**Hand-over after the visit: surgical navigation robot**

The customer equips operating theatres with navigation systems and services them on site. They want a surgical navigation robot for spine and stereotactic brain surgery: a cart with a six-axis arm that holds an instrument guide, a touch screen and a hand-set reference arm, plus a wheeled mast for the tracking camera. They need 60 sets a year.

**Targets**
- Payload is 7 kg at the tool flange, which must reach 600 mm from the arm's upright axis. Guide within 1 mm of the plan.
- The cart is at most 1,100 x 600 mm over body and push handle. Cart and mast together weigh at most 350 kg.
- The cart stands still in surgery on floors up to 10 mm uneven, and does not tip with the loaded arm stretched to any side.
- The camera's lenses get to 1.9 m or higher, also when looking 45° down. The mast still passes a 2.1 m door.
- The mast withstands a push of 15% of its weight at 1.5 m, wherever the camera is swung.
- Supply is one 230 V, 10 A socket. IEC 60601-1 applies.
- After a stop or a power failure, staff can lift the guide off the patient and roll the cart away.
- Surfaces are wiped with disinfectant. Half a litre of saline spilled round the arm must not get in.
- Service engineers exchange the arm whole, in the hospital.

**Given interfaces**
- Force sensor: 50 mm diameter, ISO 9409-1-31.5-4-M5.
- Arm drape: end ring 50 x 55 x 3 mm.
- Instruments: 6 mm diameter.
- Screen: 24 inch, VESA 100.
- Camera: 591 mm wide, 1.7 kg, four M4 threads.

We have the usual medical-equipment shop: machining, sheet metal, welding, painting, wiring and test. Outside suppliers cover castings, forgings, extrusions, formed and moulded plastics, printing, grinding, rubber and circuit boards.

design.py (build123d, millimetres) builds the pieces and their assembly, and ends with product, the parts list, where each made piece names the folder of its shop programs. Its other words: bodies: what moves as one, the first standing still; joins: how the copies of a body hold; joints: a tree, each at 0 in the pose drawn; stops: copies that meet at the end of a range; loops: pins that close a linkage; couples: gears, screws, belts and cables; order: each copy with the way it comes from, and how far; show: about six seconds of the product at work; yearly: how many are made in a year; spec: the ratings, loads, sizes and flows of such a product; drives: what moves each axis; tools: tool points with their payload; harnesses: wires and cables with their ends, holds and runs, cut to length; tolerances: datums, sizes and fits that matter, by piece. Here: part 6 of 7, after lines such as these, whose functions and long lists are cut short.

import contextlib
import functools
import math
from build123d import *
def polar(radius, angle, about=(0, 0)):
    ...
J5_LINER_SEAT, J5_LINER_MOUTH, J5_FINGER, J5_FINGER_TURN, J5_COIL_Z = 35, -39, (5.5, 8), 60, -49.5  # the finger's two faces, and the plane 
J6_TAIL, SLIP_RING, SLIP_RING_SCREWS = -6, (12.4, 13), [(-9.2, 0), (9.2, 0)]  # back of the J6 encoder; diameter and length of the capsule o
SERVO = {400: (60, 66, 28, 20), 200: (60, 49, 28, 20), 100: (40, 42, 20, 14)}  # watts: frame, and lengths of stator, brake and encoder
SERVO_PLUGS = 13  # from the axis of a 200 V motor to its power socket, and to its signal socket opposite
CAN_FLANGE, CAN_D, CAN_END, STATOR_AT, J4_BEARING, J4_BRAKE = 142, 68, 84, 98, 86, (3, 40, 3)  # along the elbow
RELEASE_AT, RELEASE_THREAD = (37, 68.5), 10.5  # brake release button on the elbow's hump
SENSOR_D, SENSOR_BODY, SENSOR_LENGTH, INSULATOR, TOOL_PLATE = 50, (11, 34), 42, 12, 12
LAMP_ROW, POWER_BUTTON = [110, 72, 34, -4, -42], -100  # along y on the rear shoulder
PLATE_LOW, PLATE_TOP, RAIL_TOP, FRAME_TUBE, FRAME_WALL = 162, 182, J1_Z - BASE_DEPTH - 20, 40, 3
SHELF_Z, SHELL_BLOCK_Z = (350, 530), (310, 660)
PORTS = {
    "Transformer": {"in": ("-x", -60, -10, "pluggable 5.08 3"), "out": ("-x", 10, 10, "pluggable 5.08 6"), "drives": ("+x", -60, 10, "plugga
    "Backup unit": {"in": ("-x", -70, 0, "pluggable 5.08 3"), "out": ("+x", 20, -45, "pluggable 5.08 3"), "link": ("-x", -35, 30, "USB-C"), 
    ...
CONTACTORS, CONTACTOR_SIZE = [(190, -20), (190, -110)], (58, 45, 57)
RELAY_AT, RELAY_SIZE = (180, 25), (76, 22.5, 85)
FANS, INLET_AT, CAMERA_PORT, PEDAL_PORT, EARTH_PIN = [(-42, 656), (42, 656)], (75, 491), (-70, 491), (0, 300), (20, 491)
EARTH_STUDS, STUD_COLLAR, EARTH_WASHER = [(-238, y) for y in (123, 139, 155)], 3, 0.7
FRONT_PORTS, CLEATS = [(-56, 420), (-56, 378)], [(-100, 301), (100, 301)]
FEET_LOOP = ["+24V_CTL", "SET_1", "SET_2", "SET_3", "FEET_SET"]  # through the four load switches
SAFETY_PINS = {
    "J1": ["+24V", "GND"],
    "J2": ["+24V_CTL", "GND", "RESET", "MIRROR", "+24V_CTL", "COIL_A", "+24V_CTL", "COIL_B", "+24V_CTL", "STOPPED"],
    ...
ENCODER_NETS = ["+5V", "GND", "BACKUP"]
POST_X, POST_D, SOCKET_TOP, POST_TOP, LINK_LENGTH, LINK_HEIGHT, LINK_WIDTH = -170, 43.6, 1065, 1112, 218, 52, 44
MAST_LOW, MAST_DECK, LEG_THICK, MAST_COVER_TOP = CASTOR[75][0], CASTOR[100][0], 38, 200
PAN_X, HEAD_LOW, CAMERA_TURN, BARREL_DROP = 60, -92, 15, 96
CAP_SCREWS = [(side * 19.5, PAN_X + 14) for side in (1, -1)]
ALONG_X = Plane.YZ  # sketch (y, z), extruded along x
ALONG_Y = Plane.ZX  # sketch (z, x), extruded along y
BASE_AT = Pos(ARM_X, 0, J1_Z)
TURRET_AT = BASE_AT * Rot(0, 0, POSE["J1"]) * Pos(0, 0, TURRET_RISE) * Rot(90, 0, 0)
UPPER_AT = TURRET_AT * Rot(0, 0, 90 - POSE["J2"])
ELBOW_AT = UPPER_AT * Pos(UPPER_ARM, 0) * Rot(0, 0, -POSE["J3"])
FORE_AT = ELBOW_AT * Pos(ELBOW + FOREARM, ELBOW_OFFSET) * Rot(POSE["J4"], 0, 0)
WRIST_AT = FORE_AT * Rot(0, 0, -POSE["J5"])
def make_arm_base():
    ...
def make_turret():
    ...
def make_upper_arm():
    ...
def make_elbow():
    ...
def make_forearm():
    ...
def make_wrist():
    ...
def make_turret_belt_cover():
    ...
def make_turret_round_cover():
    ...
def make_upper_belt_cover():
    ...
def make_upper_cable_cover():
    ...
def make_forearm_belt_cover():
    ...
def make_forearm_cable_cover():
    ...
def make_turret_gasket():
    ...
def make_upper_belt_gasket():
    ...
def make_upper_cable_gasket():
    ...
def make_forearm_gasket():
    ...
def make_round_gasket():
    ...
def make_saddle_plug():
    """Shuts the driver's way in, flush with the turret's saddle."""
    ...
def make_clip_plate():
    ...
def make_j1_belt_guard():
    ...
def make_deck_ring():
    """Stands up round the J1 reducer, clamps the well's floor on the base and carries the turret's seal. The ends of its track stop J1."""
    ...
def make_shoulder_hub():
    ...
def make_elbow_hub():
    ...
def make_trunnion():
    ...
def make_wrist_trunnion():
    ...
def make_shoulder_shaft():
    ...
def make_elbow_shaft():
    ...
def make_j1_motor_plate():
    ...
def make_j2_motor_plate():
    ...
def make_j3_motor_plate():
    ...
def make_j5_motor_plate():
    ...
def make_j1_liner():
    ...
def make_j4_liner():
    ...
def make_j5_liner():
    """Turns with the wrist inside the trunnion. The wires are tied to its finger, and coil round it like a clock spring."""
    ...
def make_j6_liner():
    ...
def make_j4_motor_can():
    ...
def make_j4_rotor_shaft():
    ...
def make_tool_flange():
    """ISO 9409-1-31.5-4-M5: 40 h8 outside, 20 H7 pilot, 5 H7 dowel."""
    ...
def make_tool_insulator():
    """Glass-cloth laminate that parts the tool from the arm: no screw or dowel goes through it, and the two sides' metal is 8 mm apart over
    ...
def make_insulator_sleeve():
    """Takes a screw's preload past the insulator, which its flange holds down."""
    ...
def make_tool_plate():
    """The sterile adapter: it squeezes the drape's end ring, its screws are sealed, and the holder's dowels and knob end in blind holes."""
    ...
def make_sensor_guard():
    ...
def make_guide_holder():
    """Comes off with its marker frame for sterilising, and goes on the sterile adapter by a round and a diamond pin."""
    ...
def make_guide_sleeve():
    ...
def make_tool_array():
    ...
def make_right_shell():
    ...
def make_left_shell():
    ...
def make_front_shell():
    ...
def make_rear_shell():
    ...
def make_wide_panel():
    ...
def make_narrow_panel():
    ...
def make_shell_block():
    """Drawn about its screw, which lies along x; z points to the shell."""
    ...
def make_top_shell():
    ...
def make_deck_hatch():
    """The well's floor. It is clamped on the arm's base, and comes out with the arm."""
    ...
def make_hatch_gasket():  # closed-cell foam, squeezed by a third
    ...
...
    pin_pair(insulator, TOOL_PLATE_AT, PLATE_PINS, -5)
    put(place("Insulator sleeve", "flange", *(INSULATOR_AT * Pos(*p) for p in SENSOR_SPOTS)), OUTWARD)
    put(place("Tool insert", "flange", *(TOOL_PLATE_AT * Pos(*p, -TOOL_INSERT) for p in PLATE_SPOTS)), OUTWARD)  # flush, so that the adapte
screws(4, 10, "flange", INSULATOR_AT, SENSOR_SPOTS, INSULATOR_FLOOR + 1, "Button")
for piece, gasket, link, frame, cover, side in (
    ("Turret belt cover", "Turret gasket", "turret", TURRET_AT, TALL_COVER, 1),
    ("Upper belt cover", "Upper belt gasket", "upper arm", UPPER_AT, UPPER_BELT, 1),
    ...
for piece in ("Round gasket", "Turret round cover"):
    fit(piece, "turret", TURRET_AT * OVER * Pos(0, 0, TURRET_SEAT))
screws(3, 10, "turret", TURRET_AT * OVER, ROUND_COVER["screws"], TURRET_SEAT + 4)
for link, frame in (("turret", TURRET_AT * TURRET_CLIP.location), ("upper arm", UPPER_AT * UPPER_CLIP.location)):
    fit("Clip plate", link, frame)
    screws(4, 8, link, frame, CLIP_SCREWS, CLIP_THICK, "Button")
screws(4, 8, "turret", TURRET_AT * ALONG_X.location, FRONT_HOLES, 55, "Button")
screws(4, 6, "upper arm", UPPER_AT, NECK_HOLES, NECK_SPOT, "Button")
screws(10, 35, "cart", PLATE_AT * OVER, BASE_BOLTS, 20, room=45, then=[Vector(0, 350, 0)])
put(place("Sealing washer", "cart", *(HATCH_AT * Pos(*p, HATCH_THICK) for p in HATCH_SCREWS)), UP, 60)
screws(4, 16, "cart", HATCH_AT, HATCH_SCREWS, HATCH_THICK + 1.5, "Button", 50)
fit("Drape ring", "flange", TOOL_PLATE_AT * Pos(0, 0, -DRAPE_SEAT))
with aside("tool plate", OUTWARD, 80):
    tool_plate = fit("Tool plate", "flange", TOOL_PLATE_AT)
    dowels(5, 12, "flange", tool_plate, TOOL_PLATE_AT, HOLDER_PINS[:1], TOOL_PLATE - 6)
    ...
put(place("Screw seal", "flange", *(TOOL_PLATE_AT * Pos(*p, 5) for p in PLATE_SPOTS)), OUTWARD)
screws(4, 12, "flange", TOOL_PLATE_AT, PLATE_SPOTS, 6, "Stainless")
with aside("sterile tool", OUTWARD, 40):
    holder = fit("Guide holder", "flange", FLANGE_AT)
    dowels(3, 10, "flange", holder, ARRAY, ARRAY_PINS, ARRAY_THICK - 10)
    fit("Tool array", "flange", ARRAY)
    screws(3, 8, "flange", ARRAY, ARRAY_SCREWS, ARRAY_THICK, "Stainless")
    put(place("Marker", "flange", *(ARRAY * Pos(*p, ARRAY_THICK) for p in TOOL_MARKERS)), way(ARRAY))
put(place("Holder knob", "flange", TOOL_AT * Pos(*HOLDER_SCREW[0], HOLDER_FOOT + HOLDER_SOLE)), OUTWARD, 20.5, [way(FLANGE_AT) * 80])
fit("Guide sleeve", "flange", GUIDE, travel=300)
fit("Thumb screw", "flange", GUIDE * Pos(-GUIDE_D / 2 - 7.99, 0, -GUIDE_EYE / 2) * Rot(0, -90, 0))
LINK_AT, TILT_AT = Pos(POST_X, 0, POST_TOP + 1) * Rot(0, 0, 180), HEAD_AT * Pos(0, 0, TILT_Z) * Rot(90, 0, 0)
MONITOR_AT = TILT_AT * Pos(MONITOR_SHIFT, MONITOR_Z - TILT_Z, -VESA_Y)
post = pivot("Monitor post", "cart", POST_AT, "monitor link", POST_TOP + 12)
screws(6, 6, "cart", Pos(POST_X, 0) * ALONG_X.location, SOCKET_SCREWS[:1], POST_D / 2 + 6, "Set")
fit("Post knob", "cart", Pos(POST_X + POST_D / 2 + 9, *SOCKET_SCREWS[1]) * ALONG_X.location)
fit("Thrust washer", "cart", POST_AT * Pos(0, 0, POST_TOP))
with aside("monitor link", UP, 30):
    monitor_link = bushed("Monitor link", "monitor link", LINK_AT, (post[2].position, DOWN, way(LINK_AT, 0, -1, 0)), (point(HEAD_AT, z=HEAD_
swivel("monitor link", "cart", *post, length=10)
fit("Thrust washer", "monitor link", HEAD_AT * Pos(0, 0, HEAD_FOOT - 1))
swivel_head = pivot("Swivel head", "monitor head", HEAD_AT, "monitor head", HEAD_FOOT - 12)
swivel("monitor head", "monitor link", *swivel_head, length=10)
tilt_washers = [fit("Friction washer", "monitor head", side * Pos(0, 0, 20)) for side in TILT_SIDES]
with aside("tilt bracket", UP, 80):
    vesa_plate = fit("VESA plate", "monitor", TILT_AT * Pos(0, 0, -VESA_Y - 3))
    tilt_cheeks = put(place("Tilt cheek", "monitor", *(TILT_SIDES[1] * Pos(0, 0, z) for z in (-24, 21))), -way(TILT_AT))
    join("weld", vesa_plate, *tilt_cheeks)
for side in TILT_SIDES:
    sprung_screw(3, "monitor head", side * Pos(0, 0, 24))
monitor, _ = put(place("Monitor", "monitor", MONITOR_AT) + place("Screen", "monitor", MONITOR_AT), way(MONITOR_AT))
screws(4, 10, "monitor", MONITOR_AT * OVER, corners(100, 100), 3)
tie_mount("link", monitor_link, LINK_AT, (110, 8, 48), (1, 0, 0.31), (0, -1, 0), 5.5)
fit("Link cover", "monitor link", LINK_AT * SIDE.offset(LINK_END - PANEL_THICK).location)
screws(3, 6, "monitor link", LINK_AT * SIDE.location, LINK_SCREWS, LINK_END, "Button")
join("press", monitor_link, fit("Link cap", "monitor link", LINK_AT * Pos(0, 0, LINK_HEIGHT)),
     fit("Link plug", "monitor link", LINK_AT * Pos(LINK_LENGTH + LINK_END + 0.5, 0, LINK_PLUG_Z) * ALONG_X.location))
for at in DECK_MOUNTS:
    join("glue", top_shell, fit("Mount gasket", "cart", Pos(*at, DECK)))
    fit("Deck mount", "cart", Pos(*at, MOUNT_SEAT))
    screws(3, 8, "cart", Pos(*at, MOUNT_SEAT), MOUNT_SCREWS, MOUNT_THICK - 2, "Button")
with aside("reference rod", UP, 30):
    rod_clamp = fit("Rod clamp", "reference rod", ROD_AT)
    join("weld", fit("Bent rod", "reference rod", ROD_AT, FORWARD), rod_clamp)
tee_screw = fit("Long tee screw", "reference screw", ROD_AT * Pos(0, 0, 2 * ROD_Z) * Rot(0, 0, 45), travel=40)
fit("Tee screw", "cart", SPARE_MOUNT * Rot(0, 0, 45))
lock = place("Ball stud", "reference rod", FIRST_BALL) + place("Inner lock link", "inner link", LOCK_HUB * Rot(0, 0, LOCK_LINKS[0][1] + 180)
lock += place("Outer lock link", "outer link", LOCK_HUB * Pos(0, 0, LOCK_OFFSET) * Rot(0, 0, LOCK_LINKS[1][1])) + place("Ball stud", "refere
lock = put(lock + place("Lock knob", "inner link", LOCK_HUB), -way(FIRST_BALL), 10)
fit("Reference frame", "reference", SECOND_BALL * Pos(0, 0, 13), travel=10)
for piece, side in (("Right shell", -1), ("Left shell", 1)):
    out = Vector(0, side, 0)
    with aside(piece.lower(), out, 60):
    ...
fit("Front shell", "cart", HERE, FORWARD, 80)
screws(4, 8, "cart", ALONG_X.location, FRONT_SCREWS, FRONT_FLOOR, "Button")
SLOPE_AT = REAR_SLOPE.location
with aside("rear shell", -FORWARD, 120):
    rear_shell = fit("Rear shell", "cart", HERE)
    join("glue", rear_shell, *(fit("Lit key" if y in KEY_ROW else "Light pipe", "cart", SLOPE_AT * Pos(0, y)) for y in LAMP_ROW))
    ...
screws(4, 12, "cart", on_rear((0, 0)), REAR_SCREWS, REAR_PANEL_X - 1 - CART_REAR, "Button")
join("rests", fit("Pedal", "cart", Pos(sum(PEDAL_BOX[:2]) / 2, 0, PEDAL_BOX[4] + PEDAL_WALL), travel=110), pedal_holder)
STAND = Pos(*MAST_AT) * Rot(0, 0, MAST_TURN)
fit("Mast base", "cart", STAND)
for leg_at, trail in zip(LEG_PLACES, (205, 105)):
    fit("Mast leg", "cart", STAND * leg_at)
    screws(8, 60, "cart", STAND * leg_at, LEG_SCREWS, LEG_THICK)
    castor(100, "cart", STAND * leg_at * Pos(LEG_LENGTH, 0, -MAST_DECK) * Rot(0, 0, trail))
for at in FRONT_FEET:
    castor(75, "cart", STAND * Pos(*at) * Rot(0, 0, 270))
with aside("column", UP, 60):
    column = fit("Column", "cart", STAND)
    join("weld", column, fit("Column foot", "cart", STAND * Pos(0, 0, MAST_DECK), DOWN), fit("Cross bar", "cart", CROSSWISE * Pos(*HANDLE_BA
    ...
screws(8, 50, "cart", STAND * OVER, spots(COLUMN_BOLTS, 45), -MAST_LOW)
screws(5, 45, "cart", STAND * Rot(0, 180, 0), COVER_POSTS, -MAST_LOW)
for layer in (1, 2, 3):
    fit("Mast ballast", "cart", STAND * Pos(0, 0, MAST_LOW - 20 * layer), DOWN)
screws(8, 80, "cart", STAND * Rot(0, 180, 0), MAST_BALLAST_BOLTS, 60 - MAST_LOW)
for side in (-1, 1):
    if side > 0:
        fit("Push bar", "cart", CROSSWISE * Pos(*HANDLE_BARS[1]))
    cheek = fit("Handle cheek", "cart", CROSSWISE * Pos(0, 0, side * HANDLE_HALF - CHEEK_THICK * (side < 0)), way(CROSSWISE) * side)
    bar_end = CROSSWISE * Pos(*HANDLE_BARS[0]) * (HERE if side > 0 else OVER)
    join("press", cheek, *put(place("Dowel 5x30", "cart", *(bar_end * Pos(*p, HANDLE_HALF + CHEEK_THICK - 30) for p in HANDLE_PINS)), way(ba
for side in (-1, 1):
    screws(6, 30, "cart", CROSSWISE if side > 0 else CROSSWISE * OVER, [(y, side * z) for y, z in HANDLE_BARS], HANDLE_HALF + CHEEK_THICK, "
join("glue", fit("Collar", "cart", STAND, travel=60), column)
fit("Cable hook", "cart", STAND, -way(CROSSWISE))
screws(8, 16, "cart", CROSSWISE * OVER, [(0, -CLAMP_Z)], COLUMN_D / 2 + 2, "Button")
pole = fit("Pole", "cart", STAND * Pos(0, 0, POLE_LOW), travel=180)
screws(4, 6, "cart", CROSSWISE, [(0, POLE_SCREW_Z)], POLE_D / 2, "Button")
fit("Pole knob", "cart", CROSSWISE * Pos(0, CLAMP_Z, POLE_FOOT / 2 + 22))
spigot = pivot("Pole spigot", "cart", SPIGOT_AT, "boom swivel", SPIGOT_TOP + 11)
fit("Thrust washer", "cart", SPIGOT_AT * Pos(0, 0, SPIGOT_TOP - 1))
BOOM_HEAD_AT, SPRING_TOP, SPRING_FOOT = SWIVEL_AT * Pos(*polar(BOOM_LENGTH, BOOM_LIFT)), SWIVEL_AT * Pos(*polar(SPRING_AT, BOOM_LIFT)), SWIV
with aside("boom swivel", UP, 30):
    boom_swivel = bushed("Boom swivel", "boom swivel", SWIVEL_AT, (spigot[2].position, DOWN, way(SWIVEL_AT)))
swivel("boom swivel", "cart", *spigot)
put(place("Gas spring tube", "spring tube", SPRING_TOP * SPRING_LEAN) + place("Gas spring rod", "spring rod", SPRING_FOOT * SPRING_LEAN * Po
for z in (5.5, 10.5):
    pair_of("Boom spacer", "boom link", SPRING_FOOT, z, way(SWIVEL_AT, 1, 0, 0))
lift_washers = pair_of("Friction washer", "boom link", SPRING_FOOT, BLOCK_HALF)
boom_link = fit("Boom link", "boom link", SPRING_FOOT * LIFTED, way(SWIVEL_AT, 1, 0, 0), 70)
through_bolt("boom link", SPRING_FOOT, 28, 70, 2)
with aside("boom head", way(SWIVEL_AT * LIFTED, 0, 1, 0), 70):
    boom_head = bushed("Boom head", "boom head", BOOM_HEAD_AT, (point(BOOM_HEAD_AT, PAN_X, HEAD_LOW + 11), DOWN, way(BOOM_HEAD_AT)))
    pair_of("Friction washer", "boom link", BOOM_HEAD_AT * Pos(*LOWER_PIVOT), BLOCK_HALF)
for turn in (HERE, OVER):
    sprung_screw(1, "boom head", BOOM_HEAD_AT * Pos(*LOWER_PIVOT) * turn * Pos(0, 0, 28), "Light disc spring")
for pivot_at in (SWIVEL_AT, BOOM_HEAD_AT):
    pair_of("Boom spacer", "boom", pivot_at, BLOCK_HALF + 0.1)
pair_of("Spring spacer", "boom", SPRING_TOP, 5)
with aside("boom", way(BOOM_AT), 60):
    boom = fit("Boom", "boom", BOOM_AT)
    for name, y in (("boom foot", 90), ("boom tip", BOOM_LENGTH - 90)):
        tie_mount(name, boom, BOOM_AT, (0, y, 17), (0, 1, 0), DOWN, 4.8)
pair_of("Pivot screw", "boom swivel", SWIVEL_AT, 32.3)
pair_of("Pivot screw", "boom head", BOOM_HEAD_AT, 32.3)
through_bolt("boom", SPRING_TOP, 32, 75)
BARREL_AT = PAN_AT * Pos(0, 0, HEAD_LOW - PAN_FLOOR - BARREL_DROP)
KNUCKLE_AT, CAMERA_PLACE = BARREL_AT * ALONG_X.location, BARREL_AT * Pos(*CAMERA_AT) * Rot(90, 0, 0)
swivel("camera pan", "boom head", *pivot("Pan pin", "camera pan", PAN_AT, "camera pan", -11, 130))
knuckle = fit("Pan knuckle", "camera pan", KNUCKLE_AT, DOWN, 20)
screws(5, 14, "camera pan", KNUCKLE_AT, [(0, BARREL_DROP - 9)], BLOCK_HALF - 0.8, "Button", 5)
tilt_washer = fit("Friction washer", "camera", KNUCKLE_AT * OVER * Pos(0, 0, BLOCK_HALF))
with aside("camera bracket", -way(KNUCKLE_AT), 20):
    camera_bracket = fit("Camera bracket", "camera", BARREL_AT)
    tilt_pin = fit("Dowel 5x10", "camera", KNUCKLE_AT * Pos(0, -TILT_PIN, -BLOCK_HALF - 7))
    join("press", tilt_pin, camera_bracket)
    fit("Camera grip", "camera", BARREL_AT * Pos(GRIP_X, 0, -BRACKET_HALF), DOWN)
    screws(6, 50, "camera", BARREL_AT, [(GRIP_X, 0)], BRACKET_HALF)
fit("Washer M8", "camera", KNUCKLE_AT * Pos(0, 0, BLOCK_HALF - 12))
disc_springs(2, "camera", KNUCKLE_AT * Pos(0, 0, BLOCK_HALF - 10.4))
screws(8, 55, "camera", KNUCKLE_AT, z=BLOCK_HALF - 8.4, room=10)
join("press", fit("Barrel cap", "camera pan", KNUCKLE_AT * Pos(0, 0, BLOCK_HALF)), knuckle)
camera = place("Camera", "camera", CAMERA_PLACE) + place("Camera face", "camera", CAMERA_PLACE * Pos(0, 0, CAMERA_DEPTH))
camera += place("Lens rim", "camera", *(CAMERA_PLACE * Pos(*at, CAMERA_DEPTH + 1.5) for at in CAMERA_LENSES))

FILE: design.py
put(camera + place("Camera window", "camera", *(CAMERA_PLACE * Pos(0, 0, CAMERA_DEPTH + 0.75) * Rot(0, turn, 0) for turn in (0, 180))), way(CAMERA_PLACE), 60)
screws(4, 45, "camera", BARREL_AT * OVER, [(x, -y) for x, y in CAMERA_SCREWS], BRACKET_HALF)
fit("Head cap", "boom head", BOOM_HEAD_AT, UP)
screws(3, 12, "boom head", BOOM_HEAD_AT * ALONG_Y.location, CAP_SCREWS, CAP_SEAT + 6)

# ---------------------------------------------------------------- wiring
#
# Rails
#   230 V 9 A: inlet with switch and 10 A fuses -> backup unit 2200 VA ("Mains") -> isolating transformer 2000 VA ("Backed mains")
#   230 V isolated, 1840 VA in all: controller 1 A and power supply 2 A ("Isolated mains"); drives 5 A through both contactors in series ("Drive supply")
#   24 V 14 A: power supply, two outputs fused at 8 A -> computer 5 A and safety board 7 A ("Low voltage"), which fuses jacks, monitor and control
#   24 V 6 A from the backup unit's battery ("Rescue"), live after a stop, with the mains off and with the supply dead: the safety board fuses keys, brake release and feet up
#   The backup unit tells the computer of lost mains ("Backup link"). In a case the arm is withdrawn on the battery; then, or when switched off, the computer shuts down and turns the unit off
# Loads and inputs
#   Motors J1 to J3 (200 V; 2.5, 2.5 and 1.5 A, three times that at peak): "Arm power cable" and "Arm", in 600 V wire and plugs of their own
#   Motors J4 to J6 (isolated 48 V; 3.5, 2.5 and 1.4 A): "Wrist power cable" and "Arm"; no mains voltage passes the elbow
#   24 V brakes, encoders and force sensor: "Arm signal cable" and "Arm", a screened pair to each; 5 V and the battery through the encoder board; the sensor through a slip ring at J6 ("Sensor")
#   Stop button: two channels into the safety relay ("Stop"), which latches off both contactors (J2, J4) and the jacks' rail (J10); the brakes then close
#   Keys on the status board (J8): reset, through both mirror contacts; brake release of J1 and the wrist, while held; feet up. None needs the controller's logic
#   Button on the elbow (J12, "Release" and "Arm"): opens all six brakes while held, for the hands that lift the guide off the patient; the shorted motors damp the arm
#   Receiver of the cordless pedal J3, fans J7 ("Rear"); jacks and their load switches J6 ("Jacks"); controller's inputs and outputs J5 ("Signals"); touch monitor J9 ("Monitor")
#   Camera: power over Ethernet from the computer ("Camera port", "Mast")
#   Earth: a stud on the frame for each conductor. The arm's base is bolted to the frame; from its bar AWG18 goes to J1 to J3 (0.02 ohm) and AWG22 to J4 to J6 (0.08 ohm)
# The mains cord and the patch lead from cart to mast are plugged in for a case and are left out

HARNESSES = []
for name in ("base", "turret", "elbow", "elbow branch", "entry"):  # tied before their rooms are shut
    TIES[name]["after"] = TIES[name]["tie"]


def end(on, by, frame, **more):
    return {"on": on, "by": by, "at": frame.position, "out": way(frame), "row": way(frame, 1, 0, 0), **more}


def port(unit, name):
    return end(f"{unit}-1", PORTS[unit][name][3], unit_at(unit) * port_face(unit, name).location)


def header(ref, board=safety_board):
    return {"board": board, "ref": ref}


def breakout(at, along, frame=HERE):
    return {"at": point(frame, *at), "along": way(frame, *along)}


def led(frame, *points):
    return [point(frame, *p) for p in points]


def harness(name, after, ends, runs, wires=(), cables=(), dressed=False, **holds):
    holds.update({stop: TIES[stop] for run in runs for stop in run if isinstance(stop, str) and stop in TIES})
    runs = [{"via": run, "dressed": True} for run in runs] if dressed else runs
    HARNESSES.append({"name": name, "after": after, "ends": ends, "holds": holds, "runs": runs, "wires": list(wires), "cables": list(cables)})


def wires(nets, a, b, size, amps, first=1, second=1):
    """One wire for each net, between pins that follow each other at both ends."""
    colours = {"L": "brown", "N": "blue", "PE": "green-yellow", "GND": "black", "+24V": "red", "+5V": "orange"}
    return [[net, f"{a}.{first + k}", f"{b}.{second + k}", f"{size} {colours.get(net.split('_')[0], 'white')}", 0 if net == "PE" else amps] for k, net in enumerate(nets)]


def patch(name, after, a, b, kind, d, via, amps=0.5):
    harness(name, after, {"a": a, "b": b}, [["a", *via, "b"]], cables=[{"kind": kind, "d": d, "from": "a", "to": "b", "amps": amps}])


def terminals(k, x, y=0):
    """A row of screw terminals on a contactor's shoulder."""
    return end(contactors[k], "ferrule", Pos(CONTACTORS[k][0] + x, CONTACTORS[k][1] + y, SHELF_Z[1] + CONTACTOR_SIZE[2] - 12) * Rot(0, 0, 90), pitch=6)


def relay_row(side):
    """One of the two rows of screw terminals on the safety relay."""
    return end(safety_relay, "ferrule", Pos(RELAY_AT[0], RELAY_AT[1] + side * 7.5, SHELF_Z[1] + RELAY_SIZE[2] - 12), pitch=5)


# Power
harness("Mains", "@rear panel",
        {"inlet": end(inlet, "spade 4.8", on_rear(INLET_AT) * Pos(0, 0, -24) * OVER, pitch=8), "pin": end(earth_pin, "ring M6", PIN_RING * Plane((0, 0, 0), UP, (0, 1, 0)).location),
         "backup": port("Backup unit", "in"),
         **{f"stud {k}": end(stud, "ring M5", Plane((*at, PLATE_TOP + STUD_COLLAR), UP, (-1, 0, 0)).location, after=stud) for k, (stud, at) in enumerate(zip(earth_studs, EARTH_STUDS), 1)}},
        [["inlet", 0, (-355, 75, 485), "drop", 0, "tee", 0, (-355, 138, 215), "earth"], ["pin", 0, (-395, 25, 450), "drop"], ["tee", 0, (-352, 72, 262), "backup"], *(["earth", 0, f"stud {k}"] for k in (1, 2, 3))],
        wires(["L", "N"], "inlet", "backup", "1.5 mm2", 9) + [["PE", pin, f"stud {k}.1", "1.5 mm2 green-yellow"] for k, pin in enumerate(("inlet.3", "pin.1", "backup.3"), 1)],
        dressed=True, drop=breakout((-355, 80, 410), DOWN), tee=breakout((-355, 85, 310), DOWN))
harness("Backed mains", "Backup unit-1", {"backup": port("Backup unit", "out"), "primary": {**port("Transformer", "in"), "keyed": "coding key"}}, [["backup", 0, (0, 20, 212), (22, 60, 237), "primary"]],
        wires(["L_BACKED", "N_BACKED", "PE"], "backup", "primary", "1.5 mm2", 8.5), dressed=True)
harness("Isolated mains", "Power supply-1", {"secondary": port("Transformer", "out"), "controller": port("Controller", "mains"), "supply": port("Power supply", "mains")},
        [["secondary", 0, (15, -8, 262), (10, 80, 285), (10, 165, 295), "riser", 0, (15, 180, 385), "controller"], ["riser", 0, (0, 200, 420), (12, 200, 535), "supply"]],
        wires(["L_ISO", "N_ISO", "PE"], "secondary", "supply", "0.75 mm2", 2) + wires(["L_ISO", "N_ISO", "PE"], "secondary", "controller", "0.75 mm2", 1, 4), dressed=True)
harness("Drive supply", contactors[1],
        {"secondary": {**port("Transformer", "drives"), "keyed": "coding key"}, "in 1": terminals(0, 22, 12), "out 1": terminals(0, 22, -12), "in 2": terminals(1, 22, 12), "out 2": terminals(1, 22, -12), "controller": port("Controller", "drives")},
        [["secondary", 0, (292, -60, 275), (252, -75, 362), "drives", 0, (250, -8, 390), (250, -8, 605), (215, -8, 610), "in 1"], ["out 1", 0, (212, -38, 598), (212, -92, 598), "in 2"], ["out 2", 0, (215, -122, 605), (252, -122, 600), (250, -112, 410), "controller"]],
        wires(["L_ISO", "N_ISO"], "secondary", "in 1", "1.5 mm2", 5) + wires(["L_HALF", "N_HALF"], "out 1", "in 2", "1.5 mm2", 5) + wires(["L_DRIVE", "N_DRIVE"], "out 2", "controller", "1.5 mm2", 5), dressed=True)
harness("Low voltage", safety_board, {"supply": port("Power supply", "out"), "board": header("J1"), "computer": port("Computer", "power")},
        [["supply", 0, "split", 0, (35, 60, 625), (55, 20, 600), "board"], ["split", 0, (10, 80, 660), (-65, 100, 665), "computer"]],
        wires(SAFETY_PINS["J1"], "supply", "board", "AWG18", 7) + wires(SAFETY_PINS["J1"], "supply", "computer", "AWG18", 5, 3), dressed=True, split=breakout((25, 75, 595), UP))
harness("Rescue", "@rear panel", {"battery": port("Backup unit", "battery"), "board": {**header("J11"), "keyed": "red housing"}},
        [["battery", 0, (-70, -175, 290), (-70, -185, 380), "rescue", 0, (-65, -172, 590), (-15, -135, 610), (0, -25, 600), "board"]], wires(SAFETY_PINS["J11"], "battery", "board", "AWG18", 6), dressed=True)

# Safety board
harness("Release", "@arm", {"socket": end("Release socket-1", "Micro-Fit 2", SOCKET_PLACES["Release socket"] * Pos(0, 0, 14)), "board": header("J12")},
        [["socket", 0, (185, 42, 715), (110, 20, 725), "release lead", 0, (30, 15, 725), (20, -55, 620), "board"]], wires(SAFETY_PINS["J12"], "socket", "board", "AWG26", 0.04), dressed=True)
harness("Contactors", contactors[1], {"board": header("J4"), "first": terminals(0, -22), "second": terminals(1, -22)},
        [["board", 0, "split", 0, (125, -45, 598), (165, -20, 600), "first"], ["split", 0, (125, -90, 598), (165, -110, 600), "second"]],
        wires(["COIL_A", "GND"], "board", "first", "AWG22", 0.13) + wires(["COIL_B", "GND"], "board", "second", "AWG22", 0.13, 3) + wires(["RESET_KEY"], "board", "first", "AWG22", 0.01, 5, 3)
        + wires(["MIRROR_A"], "first", "second", "AWG22", 0.01, 4, 3) + wires(["MIRROR"], "board", "second", "AWG22", 0.01, 6, 4), dressed=True, split=breakout((107, -65, 572), UP))
harness("Safety relay", safety_relay, {"control": header("J2"), "rail": header("J10"), "relay": relay_row(-1)},
        [["control", 0, (107, -25, 580), "split", 0, (112, 5, 655), (175, 15, 658), "relay"], ["rail", 0, (107, 0, 580), "split"]],
        wires(SAFETY_PINS["J2"], "control", "relay", "AWG22", 0.2) + wires(SAFETY_PINS["J10"], "rail", "relay", "AWG18", 4, 1, 11), dressed=True, split=breakout((107, -10, 610), UP))
harness("Signals", safety_board, {"board": header("J5"), "controller": port("Controller", "signals")}, [["board", 0, (30, -140, 575), (36, -188, 560), (40, -188, 410), "controller"]],
        wires(SAFETY_PINS["J5"][:10], "board", "controller", "AWG24", 0.1) + wires(SAFETY_PINS["J5"][10:], "board", "controller", "AWG24", 1.2, 11, 11), dressed=True)
harness("Jacks", "@rear panel", {"board": header("J6"), **{f"jack {k}": end(f"Jack body-{k}", "lead", at * Pos(59, 0, 50) * ALONG_X.location, pitch=3) for k, at in enumerate(JACK_PLACES, 1)}},
        [["board", 0, (76, -142, 580), (76, -182, 565), "jacks riser", 0, (70, -190, 370), (10, -200, 335), (-5, -190, 195), "jacks near", 0, (-5, 100, 188), (-5, 132, 200), "jacks far"],
         ["jacks near", 0, (5, -125, 205), (25, -175, 232), "jack 1"], ["jacks far", 0, (5, 200, 205), (25, 185, 232), "jack 2"],
         ["jacks far", 0, (-25, 200, 205), (-70, 185, 232), "jack 3"], ["jacks near", 0, (-25, -125, 205), (-70, -175, 232), "jack 4"]],
        [wire for k in range(4) for wire in wires(["JACK_A", "JACK_B"], "board", f"jack {k + 1}", "AWG22", 1, 4 * k + 1) + wires(FEET_LOOP[k:k + 2], "board", f"jack {k + 1}", "AWG26", 0.02, 4 * k + 3, 3)], dressed=True)
harness("Stop", "@top shell", {"relay": relay_row(1), "button": end(stop_contacts, "ferrule", STOP_AT * Pos(0, 0, -50) * OVER, pitch=6)},
        [["relay", 0, (175, 32, 685), (110, -15, 735), "stop front", 0, (-60, -80, 722), (-112, -100, 720), "stop", 0, (-125, -101, 900), "button"]],
        wires(["TEST_A", "STOP_A", "TEST_B", "STOP_B"], "relay", "button", "AWG22", 0.05), dressed=True)
harness("Rear", "@rear panel",
        {"pedal plug": header("J3"), "fan plug": header("J7"), "lamp plug": header("J8"), "lamps": header("J1", status_board), "computer": port("Computer", "button"),
         "pedal": end(pedal_port, "lead", on_rear(PEDAL_PORT) * Pos(0, 0, -22) * OVER, pitch=2.5), "button": end(power_button, "spade 2.8", SLOPE_AT * Pos(0, POWER_BUTTON, -26) * OVER, pitch=8),
         **{f"fan {k}": end(fan, "lead", Pos(REAR_PANEL_X + 26, *at) * ALONG_X.location, pitch=2) for k, (fan, at) in enumerate(zip(fans, FANS), 1)}},
        [["pedal plug", 0, (0, -104, 572), (-25, -148, 556), "shelf middle"], ["fan plug", 0, (0, -125, 565), (-25, -149, 548), "shelf middle"], ["lamp plug", 0, (0, -84, 580), (-22, -146, 564), "shelf middle"],
         ["shelf middle", 0, "shelf rear", 0, (-325, -140, 545), "rise", 0, (-330, -60, 700), (-335, -35, 758), "lamps"], ["shelf rear", 0, (-314, -150, 536), (-325, -145, 510), (-350, -10, 320), "pedal"],
         ["computer", 0, (-315, -105, 590), "rise"], ["rise", 0, (-330, -105, 720), (-338, -100, 754), "button"], ["rise", 0, (-345, -60, 656), "fan 1"], ["rise", 0, (-340, -60, 670), (-350, 35, 660), "fan 2"]],
        wires(SAFETY_PINS["J3"], "pedal plug", "pedal", "AWG24", 0.02) + wires(SAFETY_PINS["J8"], "lamp plug", "lamps", "AWG26", 0.02) + wires(["START", "GND"], "computer", "button", "AWG24", 0.01)
        + [wire for k in (0, 1) for wire in wires(SAFETY_PINS["J7"][:2], "fan plug", f"fan {k + 1}", "AWG26", 0.1, 2 * k + 1)], dressed=True, rise=breakout((-328, -110, 625), UP))

# Ready-made cables
patch("Arm signal cable", "@arm", port("Controller", "arm signals"), end(arm_socket, "D-sub 37", ARM_SOCKET_AT * Pos(0, 0, -7) * OVER * Rot(0, 0, 90)),
      "screened robot cable, 37 cores with seven screened pairs", 10, [285, (270, 35, 430), "arm signals", 175], 0.5)
for name, socket, kind, d, amps in (("arm power", "Power socket", "screened motor cable 600 V, 10x0.75", 9, 2.5), ("wrist power", "Wrist socket", "screened motor cable, 9x0.5", 7, 3.5)):
    patch(f"{name.capitalize()} cable", "@arm", port("Controller", name), end(f"{socket}-1", MOTOR_SOCKETS[socket][1], SOCKET_PLACES[socket] * Pos(0, 0, 14)), kind, d, [290, name, 185], amps)
patch("Backup link", "Computer-1", port("Computer", "backup"), port("Backup unit", "link"), "USB cable", 3.5, [355, (-345, 50, 540), (-362, 40, 330)])
patch("Robot network", "Computer-1", port("Computer", "robot"), port("Controller", "network"), "Cat6 cable", 4, [305, (-335, 90, 560), (-330, 90, 410)])
patch("Camera port", "@rear panel", port("Computer", "camera"), end(camera_port, "lead", on_rear(CAMERA_PORT) * Pos(0, 0, -22) * OVER), "Cat6 cable", 4, [200, (-335, 10, 565), (-340, -60, 500)])
for k, (socket, (y, z)) in enumerate(zip(usb_sockets, FRONT_PORTS)):
    patch(f"USB {k + 1}", socket, port("Computer", f"usb {k + 1}"), end(socket, "lead", Pos(FRONT_PANEL_X - 19, y, z) * Rot(0, -90, 0)), "USB cable", 4,
          [530 + 45 * k, (100, -55 - 25 * k, 625), (245, -55 - 20 * k, 625), (268, -55 - 18 * k, 560), (268, y - 10 * k, z + 20)])

# Monitor: up the post, along the link and out of the swivel head
THROUGH_HEAD = led(LINK_AT, (LINK_LENGTH - 20, 0, 68), (LINK_LENGTH, 0, 80)) + led(TILT_AT, (0, 0, 0), (0, 30, -2))
harness("Monitor", monitor,
        {"video": port("Computer", "video"), "power": header("J9"), **{name: end(monitor, kind, MONITOR_AT * face.location) for name, (kind, face) in zip(("video in", "power in"), MONITOR_PORTS.items())}},
        [["video", 165, (-150, 0, 675), (-95, 0, 715), "post", 555, *led(LINK_AT, (0, 0, -330), (0, 0, -150), (0, 0, 24), (20, 0, 36)), "link"], ["power", 285, (0, 2, 640), (-70, 0, 735), "post"],
         ["link", 405, *THROUGH_HEAD, *led(MONITOR_AT, (-60, -50, -58)), "video in"], ["link", 420, *THROUGH_HEAD, *led(MONITOR_AT, (-85, -55, -45)), "power in"]],
        wires(SAFETY_PINS["J9"], "power", "power in", "AWG22 silicone", 1.5), [{"kind": "USB cable", "d": 3.5, "from": "video", "to": "video in", "amps": 0.5}])

# Mast: up the column, along the boom and down through the pan pin
THROUGH_PAN = led(BOOM_HEAD_AT, (0, 0, 0), (45, -8, 0), (PAN_X, -50, 0), (PAN_X, -112, 0)) + led(KNUCKLE_AT, (0, 52, 10))
harness("Mast", camera[0],
        {"port": end(mast_port, "lead", STAND * Pos(*MAST_PORT, MAST_COVER_TOP - 22) * OVER), "switch": end(mast_switch, "lead", STAND * Pos(*MAST_SWITCH, MAST_COVER_TOP - 22) * OVER, pitch=4),
         **{name: end(camera[0], kind, CAMERA_PLACE * face.location, fitted_in_place=True) for name, (kind, face) in zip(("network", "laser"), CAMERA_PORTS.items())}},
        [["port", 170, *led(STAND, (-45, 128, 150), (-45, 100, 180), (-8, 92, 190)), "entry"], ["switch", 85, *led(STAND, (20, 105, 160), (4, 88, 186)), "entry"],
         ["entry", 1945, *led(STAND, (0, 25, 200), (0, 22, 880), (0, 0, 1740), (0, 0, 1905)), "boom foot", 275, "boom tip"],
         ["boom tip", 420, *THROUGH_PAN, *led(CAMERA_PLACE, (165, -25, -50), (200, -8, -55)), "network"], ["boom tip", 390, *THROUGH_PAN, *led(CAMERA_PLACE, (180, -12, -32)), "laser"]],
        wires(["LASER", "GND"], "switch", "laser", "AWG26 PTFE", 0.01), [{"kind": "Cat6 cable", "d": 3.6, "from": "port", "to": "network", "amps": 0.5}])

# Arm: loose fine wires and thin screened pairs, which twist along each axis
SERVOS = {1: j1_motor, 2: j2_motor, 3: j3_motor, 5: j5_motor}
PHASES = {1: (20, 2.5), 2: (20, 2.5), 3: (22, 1.5), 4: (22, 3.5), 5: (24, 2.5), 6: (26, 1.4)}  # gauge, amps
SENSOR_NETS = ["+24V", "GND", "FORCE_A", "FORCE_B", "FORCE_SCREEN"]

def servo_end(axis, by, x=0):
    cap = SERVOS[axis][3]
    piece, number = cap.rsplit("-", 1)
    return end(cap, by, PLACES[piece][int(number) - 1] * Pos(x, 0, -sum(SERVO[int(piece.split()[1])][1:])) * OVER * Rot(0, 0, 90), after=cap, fitted_in_place=True)


def axis_wires(axis):
    """Three phases and the brake from the base's sockets, the earth from its bar, and the encoder's supply from its board."""
    k, signals, (gauge, amps) = axis - 1, f"m{axis}", PHASES[axis]
    source, earth = ("power", 18) if axis <= 3 else ("wrist", 22)
    power, first = (f"p{axis}", 1) if axis <= 4 else (signals, 9)
    return (wires([f"{phase}{axis}" for phase in "UVW"], source, power, f"AWG{gauge} PTFE", amps, 3 * (k % 3) + 1, first) + wires(["PE"], "bar", power, f"AWG{earth} PTFE", 0, axis, first + 3)
            + wires([f"BRAKE{axis}", f"RETURN{axis}"], "socket", signals, "AWG28 PTFE", 0.3, 2 * k + 1)
            + wires(ENCODER_NETS[:2], "board", signals, "AWG28 PTFE", 0.08, 2 * k + 1, 3) + wires(ENCODER_NETS[2:], "board", signals, "AWG28 PTFE", 0.01, 15 + k, 5))


def screened_pair(net, to, first, second, thin):
    mm2, d = (0.035, 1.2) if thin else (0.08, 1.7)  # the thin cores are folded double in their crimps
    cores = zip((f"{net}_A", f"{net}_B", f"{net}_SCREEN"), ("white", "blue", "grey"))
    return {"kind": f"2x{mm2} screened twisted pair with drain wire, PTFE robot cable for torsion", "d": d, "from": "socket", "to": to,
            "cores": [[name, str(first + k), str(second + k), colour, 0.02] for k, (name, colour) in enumerate(cores)]}


def coil(frame, start, turn, radii, heights):
    """Points along a spiral about the frame's z, from an angle on through that many degrees."""
    count = abs(turn) // 45
    shares = [k / count for k in range(count + 1)]
    return led(frame, *((*polar(radii[0] + t * (radii[1] - radii[0]), start + t * turn), heights[0] + t * (heights[1] - heights[0])) for t in shares))


# The J2 motor and the J4 drive are plugged outside their links: their leads have loops of that length. The slip ring is soldered on the slack of the J5 coil, before that is tied.
# J4 twists its wires, none thicker than 1.2, over the 190 mm from the elbow's tie to the liner's far mouth; J5 winds and unwinds a coil between two ties
harness("Arm", lead_grip,
        {"socket": end(arm_socket, "solder", ARM_SOCKET_AT * Pos(0, 0, 5) * Rot(0, 0, 90), pitch=1.4, after=arm_socket), "board": {**header("J1", encoder_board), "after": arm_socket},
         **{name.split()[0].lower(): end(f"{name}-1", "lead", at * Pos(0, 0, -10) * OVER, pitch=1.6, after=f"{name}-1") for name, at in SOCKET_PLACES.items()},
         "bar": end(earth_bar, "ferrule", BAR_AT * Pos(0, 0, 10) * Rot(0, 0, 90), pitch=6, after=earth_bar),
         **{f"p{axis}": servo_end(axis, "Mini-Fit 2x2", SERVO_PLUGS) for axis in (1, 2, 3)}, **{f"m{axis}": servo_end(axis, "JST PHD 2x4", -SERVO_PLUGS) for axis in (1, 2, 3)},
         "p4": end(j4_stator, "solder", J4_AT * Pos(0, -26, CAN_END - 3) * OVER, pitch=1.2, after=j4_stator), "m4": end("J4 encoder-1", "JST SH 8", J4_AT * Pos(0, -20, J4_TAIL) * OVER, after="J4 encoder-1"),
         "m5": servo_end(5, "JST PHD 2x6"), "m6": end(j6_motor[3], "JST PHD 2x6", WRIST_AT * Pos(0, 0, -14) * OVER * Rot(0, 0, 90), fitted_in_place=True),
         "button": end(release_button, "solder", RELEASE_PLACE * Pos(0, 0, -RELEASE_THREAD) * OVER, pitch=3, after=release_button),
         "ring": end(slip_ring[0], "solder", WRIST_AT * Pos(J6_TAIL - 8, 0, -SLIP_RING[0] / 2) * OVER, pitch=1.2, after=slip_ring[0])},
        [["socket", 70, *led(BASE_AT, (14, 4, -188)), "foot"], ["power", 95, *led(BASE_AT, (34, 18, -182)), "foot"], ["wrist", 100, *led(BASE_AT, (32, -12, -180)), "foot"],
         ["release", 85, *led(BASE_AT, (-22, 40, -192), (-4, 26, -180), (-6, 10, -178)), "foot"], ["bar", 47, *led(BASE_AT, (2, 16, -190)), "foot"], ["foot", 80, *led(BASE_AT, (-55, 25, -184)), "base"], ["board", 85, *led(BASE_AT, (-48, 0, -192), (-66, 26, -186)), "base"],
         ["base", 105, *led(BASE_AT, (-70, 26, -200), (-84, 10, -214)), "p1"], ["base", 160, *led(BASE_AT, (-76, 30, -200), (-108, 14, -210)), "m1"],
         ["base", 315, *led(BASE_AT, (-50, 24, -125), (-5, 3, -102), (0, 0, -75), (0, 0, 10)), *led(TURRET_AT, (0, -165, -20), (-10, -163, -58)), "turret"],
         ["turret", 175, *led(TURRET_AT, (-8, -112, -64), (28, -104, -66), (38, -135, -68), (28, -160, -70), (16, -145, -76)), "p2"],
         ["turret", 175, *led(TURRET_AT, (-6, -114, -60), (30, -108, -58), (38, -138, -58), (20, -160, -60), (0, -144, -64)), "m2"],
         ["turret", 365, *led(TURRET_AT, (-8, -70, -73), (0, -25, -80), (0, 0, -62)), *led(UPPER_AT, (5, 0, -35), (45, 8, -25), (98, 12, -34), (117, 8, -50), (134, -4, -66)), "neck", 75, "upper arm"],
         ["upper arm", 90, *led(UPPER_AT, (196, 24, -70), (176, 28, -72)), "p3"], ["upper arm", 135, *led(UPPER_AT, (190, 18, -70), (152, 18, -66)), "m3"],
         ["upper arm", 185, *led(UPPER_AT, (280, 3, -68), (303, 0, -55)), *led(ELBOW_AT, (-2, -6, -36), (-14, -16, -23), (-30, -10, -16), (-36, 2, -12)), "elbow"],
         ["elbow", 55, *led(ELBOW_AT, (-6, 14, -13), (8, 29, -11)), "elbow branch"], ["elbow branch", 55, *led(ELBOW_AT, (38, 33, -11), (40, 44, -6)), "button"],
         ["elbow branch", 180, *led(ELBOW_AT, (52, 32, -14), (54, 50, -16), (30, 52, -18), (10, 46, -22), (12, 26, -24), (30, 14, -24)), "m4"],
         ["elbow branch", 200, *led(ELBOW_AT, (56, 32, -20), (58, 48, -24), (30, 50, -26), (12, 44, -29), (16, 26, -30), (36, 10, -29), (64, 10, -30)), "p4"],
         ["elbow", 315, *led(J4_AT, (0, 0, 60), (0, 0, 169)), *led(FORE_AT, (-121, 2, -14), (-116, 9, -38), (-100, 24, -46), (-78, 20, -44)), "forearm"], ["forearm", 112, *led(FORE_AT, (-42, 6, -44), (-40, -12, -46), (-58, -20, -50), (-78, -12, -55)), "m5"],
         ["forearm", 165, *led(FORE_AT, (-30, 18, -48)), *coil(FORE_AT, 90, -300, (20, 16), (J5_COIL_Z, J5_COIL_Z)), "J5 coil", 46, *led(J5_LINER_AT, (10, -12, -49), (0, -11, -47), (-2, -3, -40)), "fork"],
         ["fork", 17.2, "m6"], ["fork", 34, *led(WRIST_AT, (-5, 0, -22), (-12, 0, -16)), "ring"]],
        [wire for axis in PHASES for wire in axis_wires(axis)] + wires(["PE"], "power", "bar", "AWG18 PTFE", 0, 10, 7) + wires(SAFETY_PINS["J12"], "release", "button", "AWG28 PTFE", 0.04)
        + wires(ENCODER_NETS[:2], "socket", "board", "AWG26 PTFE", 0.5, 13, 13) + wires(SENSOR_NETS[:2], "socket", "ring", "AWG30 PTFE", 0.1, 15),
        [screened_pair(f"ENCODER{axis}", f"m{axis}", 14 + 3 * axis, 6, thin=axis > 3) for axis in PHASES] + [screened_pair("FORCE", "ring", 35, 3, thin=True)],
        foot=breakout((-20, 12, -178), (-1, 0.2, 0), BASE_AT), fork=breakout((0, 0, -34), UP, WRIST_AT))
# The sensor is plugged 45 mm off the flange, and its leads then coil into its base
harness("Sensor", lead_grip, {"ring": end(slip_ring[1], "lead", SLIP_RING_AT * Pos(0, 0, 8), pitch=0.5), "sensor": end("Sensor body-1", "JST SH 5", TOOL_AT * Pos(0, 0, SENSOR_BODY[0]) * OVER, fitted_in_place=True)},
        [["ring", 71, "flange", 65, *coil(TOOL_AT, 0, 600, (5, 5), (-1.5, 4)), "sensor"]], wires(SENSOR_NETS, "ring", "sensor", "AWG30 PTFE", 0.1),
        flange={"by": lead_grip, "at": point(TOOL_AT, z=-8), "along": way(TOOL_AT)})
harness("Encoder battery", battery_holder, {"holder": end(battery_holder, "lead", HOLDER_AT * Pos(0, 0, -50) * OVER, pitch=3), "board": header("J2", encoder_board)},
        [["holder", 0, *led(BASE_AT, (-12, -40, -155), (-38, -24, -158)), "board"]], wires(["CELL", "GND"], "holder", "board", "AWG26", 0.01), dressed=True)


def copies(name, piece):
    return [frame * piece for frame in PLACES[name]]


if __name__ == "__main__":
    assembly = Compound(children=[
        *copies("Base plate", make_base_plate()),  # Base plate
        *copies("Frame post", make_frame_post()),  # Frame post
        *copies("Side rail", make_side_rail()),  # Side rail
        *copies("Top bearer", make_top_bearer()),  # Top bearer
        *copies("Cross rail", make_cross_rail()),  # Cross rail
        *copies("Arm plate", make_arm_plate()),  # Arm plate
        *copies("Post plate", make_post_plate()),  # Post plate
        *copies("Post socket", make_post_socket()),  # Post socket
        *copies("Deck pillar", make_deck_pillar()),  # Deck pillar

        *copies("Ballast plate", make_ballast_plate()),  # Ballast plate
        *copies("Lower shelf", make_lower_shelf()),  # Lower shelf
        *copies("Upper shelf", make_upper_shelf()),  # Upper shelf
        *copies("Frame shim", make_frame_shim()),  # Frame shim
        *copies("Safety board", make_safety_board()),  # Safety board
        *copies("Vent panel", make_vent_panel()),  # Vent panel
        *copies("Rear panel", make_rear_panel()),  # Rear panel
        *copies("Cable cleat", make_cable_cleat()),  # Cable cleat
        *copies("Skirt", make_skirt()),  # Skirt
        *copies("Pedal holder", make_pedal_holder()),  # Pedal holder
        *copies("Foot frame", make_foot_frame()),  # Foot frame
        *copies("Foot sleeve", make_foot_sleeve()),  # Foot sleeve
        *copies("Foot cushion", make_foot_cushion()),  # Foot cushion
        *copies("Foot tail", make_foot_tail()),  # Foot tail
        *copies("Foot nose", make_foot_nose()),  # Foot nose
        *copies("Deck spacer", make_deck_spacer()),  # Deck spacer
        *copies("Top shell", make_top_shell()),  # Top shell
        *copies("Clamp strip", make_clamp_strip()),  # Clamp strip
        *copies("Tray", make_tray()),  # Tray
        *copies("Post gasket", make_post_gasket()),  # Post gasket
        *copies("Hatch gasket", make_hatch_gasket()),  # Hatch gasket
        *copies("Arm base", make_arm_base()),  # Arm base
        *copies("J1 motor plate", make_j1_motor_plate()),  # J1 motor plate
        *copies("J1 belt guard", make_j1_belt_guard()),  # J1 belt guard
        *copies("Deck hatch", make_deck_hatch()),  # Deck hatch
        *copies("Ring gasket", make_ring_gasket()),  # Ring gasket
        *copies("Deck ring", make_deck_ring()),  # Deck ring
        *copies("Connector plate", make_connector_plate()),  # Connector plate
        *copies("Encoder board", make_encoder_board()),  # Encoder board
        *copies("Turret", make_turret()),  # Turret
        *copies("J1 liner", make_j1_liner()),  # J1 liner
        *copies("Saddle plug", make_saddle_plug()),  # Saddle plug
        *copies("Upper arm", make_upper_arm()),  # Upper arm
        *copies("Shoulder shaft", make_shoulder_shaft()),  # Shoulder shaft
        *copies("Shoulder hub", make_shoulder_hub()),  # Shoulder hub
        *copies("Trunnion", make_trunnion()),  # Trunnion
        *copies("J2 motor plate", make_j2_motor_plate()),  # J2 motor plate
        *copies("Elbow", make_elbow()),  # Elbow
        *copies("Elbow shaft", make_elbow_shaft()),  # Elbow shaft
        *copies("Elbow hub", make_elbow_hub()),  # Elbow hub
        *copies("J3 motor plate", make_j3_motor_plate()),  # J3 motor plate
        *copies("J4 rotor shaft", make_j4_rotor_shaft()),  # J4 rotor shaft
        *copies("J4 motor can", make_j4_motor_can()),  # J4 motor can
        *copies("Forearm", make_forearm()),  # Forearm
        *copies("J4 liner", make_j4_liner()),  # J4 liner
        *copies("J5 liner", make_j5_liner()),  # J5 liner
        *copies("Wrist", make_wrist()),  # Wrist
        *copies("Wrist trunnion", make_wrist_trunnion()),  # Wrist trunnion
        *copies("J5 motor plate", make_j5_motor_plate()),  # J5 motor plate
        *copies("Tool flange", make_tool_flange()),  # Tool flange
        *copies("J6 liner", make_j6_liner()),  # J6 liner
        *copies("Tool insulator", make_tool_insulator()),  # Tool insulator
        *copies("Insulator sleeve", make_insulator_sleeve()),  # Insulator sleeve
        *copies("Tool plate", make_tool_plate()),  # Tool plate
        *copies("Sensor guard", make_sensor_guard()),  # Sensor guard
        *copies("Turret gasket", make_turret_gasket()),  # Turret gasket
        *copies("Turret belt cover", make_turret_belt_cover()),  # Turret belt cover
        *copies("Upper belt gasket", make_upper_belt_gasket()),  # Upper belt gasket
        *copies("Upper belt cover", make_upper_belt_cover()),  # Upper belt cover
        *copies("Upper cable gasket", make_upper_cable_gasket()),  # Upper cable gasket
        *copies("Upper cable cover", make_upper_cable_cover()),  # Upper cable cover
        *copies("Forearm gasket", make_forearm_gasket()),  # Forearm gasket
        *copies("Forearm belt cover", make_forearm_belt_cover()),  # Forearm belt cover
        *copies("Forearm cable cover", make_forearm_cable_cover()),  # Forearm cable cover
        *copies("Round gasket", make_round_gasket()),  # Round gasket
        *copies("Turret round cover", make_turret_round_cover()),  # Turret round cover
        *copies("Clip plate", make_clip_plate()),  # Clip plate
        *copies("Guide holder", make_guide_holder()),  # Guide holder
        *copies("Tool array", make_tool_array()),  # Tool array
        *copies("Guide sleeve", make_guide_sleeve()),  # Guide sleeve
        *copies("Monitor post", make_monitor_post()),  # Monitor post
        *copies("Monitor link", make_monitor_link()),  # Monitor link
        *copies("Plunger bush", make_plunger_bush()),  # Plunger bush
        *copies("Swivel head", make_swivel_head()),  # Swivel head
        *copies("VESA plate", make_vesa_plate()),  # VESA plate
        *copies("Tilt cheek", make_tilt_cheek()),  # Tilt cheek
        *copies("Link cover", make_link_cover()),  # Link cover
        *copies("Link cap", make_link_cap()),  # Link cap
        *copies("Link plug", make_link_plug()),  # Link plug
        *copies("Mount gasket", make_mount_gasket()),  # Mount gasket
        *copies("Deck mount", make_deck_mount()),  # Deck mount
        *copies("Rod clamp", make_rod_clamp()),  # Rod clamp
        *copies("Bent rod", make_bent_rod()),  # Bent rod
        *copies("Reference frame", make_reference_frame()),  # Reference frame
        *copies("Right shell", make_right_shell()),  # Right shell
        *copies("Shell block", make_shell_block()),  # Shell block
        *copies("Wide panel", make_wide_panel()),  # Wide panel
        *copies("Narrow panel", make_narrow_panel()),  # Narrow panel
        *copies("Left shell", make_left_shell()),  # Left shell
        *copies("Front shell", make_front_shell()),  # Front shell
        *copies("Rear shell", make_rear_shell()),  # Rear shell
        *copies("Board boss", make_board_boss()),  # Board boss
        *copies("Status board", make_status_board()),  # Status board
        *copies("Mast base", make_mast_base()),  # Mast base
        *copies("Mast leg", make_mast_leg()),  # Mast leg
        *copies("Column", make_column()),  # Column
        *copies("Column foot", make_column_foot()),  # Column foot
        *copies("Cross bar", make_cross_bar()),  # Cross bar
        *copies("Mast cover", make_mast_cover()),  # Mast cover
        *copies("Cover post", make_cover_post()),  # Cover post
        *copies("Column ring", make_column_ring()),  # Column ring
        *copies("Mast ballast", make_mast_ballast()),  # Mast ballast
        *copies("Handle cheek", make_handle_cheek()),  # Handle cheek
        *copies("Push bar", make_push_bar()),  # Push bar
        *copies("Collar", make_collar()),  # Collar
        *copies("Cable hook", make_cable_hook()),  # Cable hook
        *copies("Pole", make_pole()),  # Pole
        *copies("Pole spigot", make_pole_spigot()),  # Pole spigot
        *copies("Boom swivel", make_boom_swivel()),  # Boom swivel
        *copies("Boom spacer", make_boom_spacer()),  # Boom spacer
        *copies("Boom link", make_boom_link()),  # Boom link
        *copies("Boom head", make_boom_head()),  # Boom head
        *copies("Spring spacer", make_spring_spacer()),  # Spring spacer
        *copies("Boom", make_boom()),  # Boom
        *copies("Pan pin", make_pan_pin()),  # Pan pin
        *copies("Pan knuckle", make_pan_knuckle()),  # Pan knuckle
        *copies("Barrel cap", make_barrel_cap()),  # Barrel cap
        *copies("Camera bracket", make_camera_bracket()),  # Camera bracket
        *copies("Camera grip", make_camera_grip()),  # Camera grip
        *copies("Head cap", make_head_cap()),  # Head cap
        *copies("Earth stud", make_earth_stud()),  # Earth stud
        *copies("Jack body", make_jack_body()),  # Jack body
        *copies("Jack rod", make_jack_rod()),  # Jack rod
        *copies("Transformer", make_transformer()),  # Transformer
        *copies("Backup unit", make_backup_unit()),  # Backup unit
        *copies("Toothed washer", make_toothed_washer()),  # Toothed washer
        *copies("Earth washer", make_earth_washer()),  # Earth washer
        *copies("Nut M6", make_nut(6)),  # Nut M6
        *copies("Lock nut M5", make_lock_nut(5)),  # Lock nut M5
        *copies("Clinch nut M4", make_clinch_nut(4)),  # Clinch nut M4
        *copies("Clinch nut M5", make_clinch_nut(5)),  # Clinch nut M5
        *copies("Controller", make_controller()),  # Controller
        *copies("Board standoff", make_board_standoff()),  # Board standoff
        *copies("Computer", make_computer()),  # Computer
        *copies("Power supply", make_power_supply()),  # Power supply
        *copies("Contactor", make_contactor()),  # Contactor
        *copies("Safety relay", make_safety_relay()),  # Safety relay
        *copies("Bow handle", make_bow_handle()),  # Bow handle
        *copies("USB socket", make_usb_socket()),  # USB socket
        *copies("Shell standoff", make_shell_standoff()),  # Shell standoff
        *copies("Clinch nut M3", make_clinch_nut(3)),  # Clinch nut M3
        *copies("Fan", make_fan()),  # Fan
        *copies("Lock nut M4", make_lock_nut(4)),  # Lock nut M4
        *copies("Mains inlet", make_mains_inlet()),  # Mains inlet
        *copies("Network socket", make_network_socket()),  # Network socket
        *copies("Ring nut M22", make_ring_nut(22)),  # Ring nut M22
        *copies("Pedal receiver", make_pedal_receiver()),  # Pedal receiver
        *copies("Earth pin", make_earth_pin()),  # Earth pin
        *copies("Lock nut M6", make_lock_nut(6)),  # Lock nut M6
        *copies("Insert", make_insert()),  # Insert
        *copies("Tie mount", make_tie_mount()),  # Tie mount
        *copies("Castor 125 stem", make_castor_stem(125)),  # Castor 125 stem
        *copies("Castor 125 body", make_castor_body(125)),  # Castor 125 body
        *copies("Castor 125 wheels", make_castor_wheels(125)),  # Castor 125 wheels
        *copies("Castor 125 disc", make_castor_disc(125)),  # Castor 125 disc
        *copies("Foot pad", make_foot_pad()),  # Foot pad
        *copies("Stop plate", make_stop_plate()),  # Stop plate
        *copies("Stop button", make_stop_button()),  # Stop button
        *copies("Stop contacts", make_stop_contacts()),  # Stop contacts
        *copies("Large washer", make_large_washer()),  # Large washer
        *copies("Stud tie mount", make_stud_tie_mount()),  # Stud tie mount
        *copies("Hollow reducer 25 housing", make_hollow_housing(25)),  # Hollow reducer 25 housing
        *copies("Hollow reducer 25 output", make_hollow_output(25)),  # Hollow reducer 25 output
        *copies("Hollow reducer 25 input", make_hollow_input(25)),  # Hollow reducer 25 input
        *copies("Ring pulley", make_ring_pulley()),  # Ring pulley
        *copies("Servo 400 stator", make_servo_stator(400)),  # Servo 400 stator
        *copies("Servo 400 rotor", make_servo_rotor(400)),  # Servo 400 rotor
        *copies("Servo 400 brake", make_servo_brake(400)),  # Servo 400 brake
        *copies("Servo 400 encoder", make_servo_encoder(400)),  # Servo 400 encoder
        *copies("Pulley 48", make_pulley("J1")),  # Pulley 48
        *copies("Pulley washer", make_pulley_washer()),  # Pulley washer
        *copies("J1 belt", make_belt("J1")),  # J1 belt
        *copies("Turret seal", make_turret_seal()),  # Turret seal
        *copies("Arm socket", make_arm_socket()),  # Arm socket
        *copies("Screw lock", make_screw_lock()),  # Screw lock
        *copies("Lock nut M3", make_lock_nut(3)),  # Lock nut M3
        *copies("Power socket", make_motor_socket("Power socket")),  # Power socket
        *copies("Wrist socket", make_motor_socket("Wrist socket")),  # Wrist socket
        *copies("Release socket", make_motor_socket("Release socket")),  # Release socket
        *copies("Earth bar", make_earth_bar()),  # Earth bar
        *copies("Battery holder", make_battery_holder()),  # Battery holder
        *copies("Flat reducer 32 ring", make_flat_ring(32)),  # Flat reducer 32 ring
        *copies("Flat reducer 32 output", make_flat_output(32)),  # Flat reducer 32 output
        *copies("Wave generator 32", make_wave_generator(32)),  # Wave generator 32
        *copies("Bearing 6810 inner", make_inner_ring(50, 65, 7)),  # Bearing 6810 inner
        *copies("Bearing 6810 outer", make_outer_ring(50, 65, 7)),  # Bearing 6810 outer
        *copies("Bearing 6900 inner", make_inner_ring(10, 22, 6)),  # Bearing 6900 inner
        *copies("Bearing 6900 outer", make_outer_ring(10, 22, 6)),  # Bearing 6900 outer
        *copies("Shaft shim", make_shaft_shim()),  # Shaft shim
        *copies("Pulley 28", make_pulley("J2")),  # Pulley 28
        *copies("J2 belt", make_belt("J2")),  # J2 belt
        *copies("Flat reducer 25 ring", make_flat_ring(25)),  # Flat reducer 25 ring
        *copies("Flat reducer 25 output", make_flat_output(25)),  # Flat reducer 25 output
        *copies("Wave generator 25", make_wave_generator(25)),  # Wave generator 25
        *copies("Pulley 30", make_pulley("J3")),  # Pulley 30
        *copies("Servo 200 stator", make_servo_stator(200)),  # Servo 200 stator
        *copies("Servo 200 rotor", make_servo_rotor(200)),  # Servo 200 rotor
        *copies("Servo 200 brake", make_servo_brake(200)),  # Servo 200 brake
        *copies("Servo 200 encoder", make_servo_encoder(200)),  # Servo 200 encoder
        *copies("J3 belt", make_belt("J3")),  # J3 belt
        *copies("Release button", make_release_button()),  # Release button
        *copies("Hollow reducer 17 housing", make_hollow_housing(17)),  # Hollow reducer 17 housing
        *copies("Hollow reducer 17 output", make_hollow_output(17)),  # Hollow reducer 17 output
        *copies("Hollow reducer 17 input", make_hollow_input(17)),  # Hollow reducer 17 input
        *copies("J4 rotor", make_j4_rotor()),  # J4 rotor
        *copies("Bearing 6803 inner", make_inner_ring(17, 26, 5)),  # Bearing 6803 inner
        *copies("Bearing 6803 outer", make_outer_ring(17, 26, 5)),  # Bearing 6803 outer
        *copies("J4 stator", make_j4_stator()),  # J4 stator
        *copies("J4 brake", make_j4_brake()),  # J4 brake
        *copies("J4 brake disc", make_j4_brake_disc()),  # J4 brake disc
        *copies("J4 encoder", make_j4_encoder()),  # J4 encoder
        *copies("J4 liner bush", make_liner_bush()),  # J4 liner bush
        *copies("Throat plug", make_throat_plug()),  # Throat plug
        *copies("Flat reducer 17 ring", make_flat_ring(17)),  # Flat reducer 17 ring
        *copies("Flat reducer 17 output", make_flat_output(17)),  # Flat reducer 17 output
        *copies("Wave generator 17", make_wave_generator(17)),  # Wave generator 17
        *copies("Input bearing", make_input_bearing()),  # Input bearing
        *copies("Bearing 6805 inner", make_inner_ring(25, 37, 7)),  # Bearing 6805 inner
        *copies("Bearing 6805 outer", make_outer_ring(25, 37, 7)),  # Bearing 6805 outer
        *copies("Wrist pulley", make_wrist_pulley()),  # Wrist pulley
        *copies("Servo 100 stator", make_servo_stator(100)),  # Servo 100 stator
        *copies("Servo 100 rotor", make_servo_rotor(100)),  # Servo 100 rotor
        *copies("Servo 100 brake", make_servo_brake(100)),  # Servo 100 brake
        *copies("Servo 100 encoder", make_servo_encoder(100)),  # Servo 100 encoder
        *copies("J5 belt", make_belt("J5")),  # J5 belt
        *copies("J6 stator", make_j6_stator()),  # J6 stator
        *copies("J6 rotor", make_j6_rotor()),  # J6 rotor
        *copies("J6 brake", make_j6_brake()),  # J6 brake
        *copies("J6 encoder", make_j6_encoder()),  # J6 encoder
        *copies("Slip ring stator", make_slip_ring_stator()),  # Slip ring stator
        *copies("Slip ring rotor", make_slip_ring_rotor()),  # Slip ring rotor
        *copies("Flat reducer 14 ring", make_flat_ring(14)),  # Flat reducer 14 ring
        *copies("Flat reducer 14 output", make_flat_output(14)),  # Flat reducer 14 output
        *copies("Wave generator 14", make_wave_generator(14)),  # Wave generator 14
        *copies("J6 input bearing", make_input_bearing()),  # J6 input bearing
        *copies("Lead grip", make_lead_grip()),  # Lead grip
        *copies("Sensor base", make_sensor_base()),  # Sensor base
        *copies("Sensor body", make_sensor_body()),  # Sensor body
        *copies("Sensor face", make_sensor_face()),  # Sensor face
        *copies("Thumb screw", make_thumb_screw()),  # Thumb screw
        *copies("Sealing washer", make_sealing_washer()),  # Sealing washer
        *copies("Marker", make_marker()),  # Marker
        *copies("Diamond pin", make_diamond_pin(5, 12)),  # Diamond pin
        *copies("Small diamond pin", make_diamond_pin(3, 10)),  # Small diamond pin
        *copies("Tool insert", make_tool_insert()),  # Tool insert
        *copies("Screw seal", make_screw_seal()),  # Screw seal
        *copies("Drape ring", make_drape_ring()),  # Drape ring
        *copies("Holder knob", make_holder_knob()),  # Holder knob
        *copies("Stop key", make_stop_key()),  # Stop key
        *copies("Stop screw 10", make_stop_screw(10)),  # Stop screw 10
        *copies("Stop screw 12", make_stop_screw(12)),  # Stop screw 12
        *copies("Post knob", make_post_knob()),  # Post knob
        *copies("Thrust washer", make_thrust_washer()),  # Thrust washer
        *copies("Pivot bush", make_pivot_bush()),  # Pivot bush
        *copies("Plunger body", make_plunger_body()),  # Plunger body
        *copies("Plunger pad", make_plunger_pad()),  # Plunger pad
        *copies("Friction washer", make_friction_washer()),  # Friction washer
        *copies("Disc spring", make_disc_spring("Disc spring")),  # Disc spring
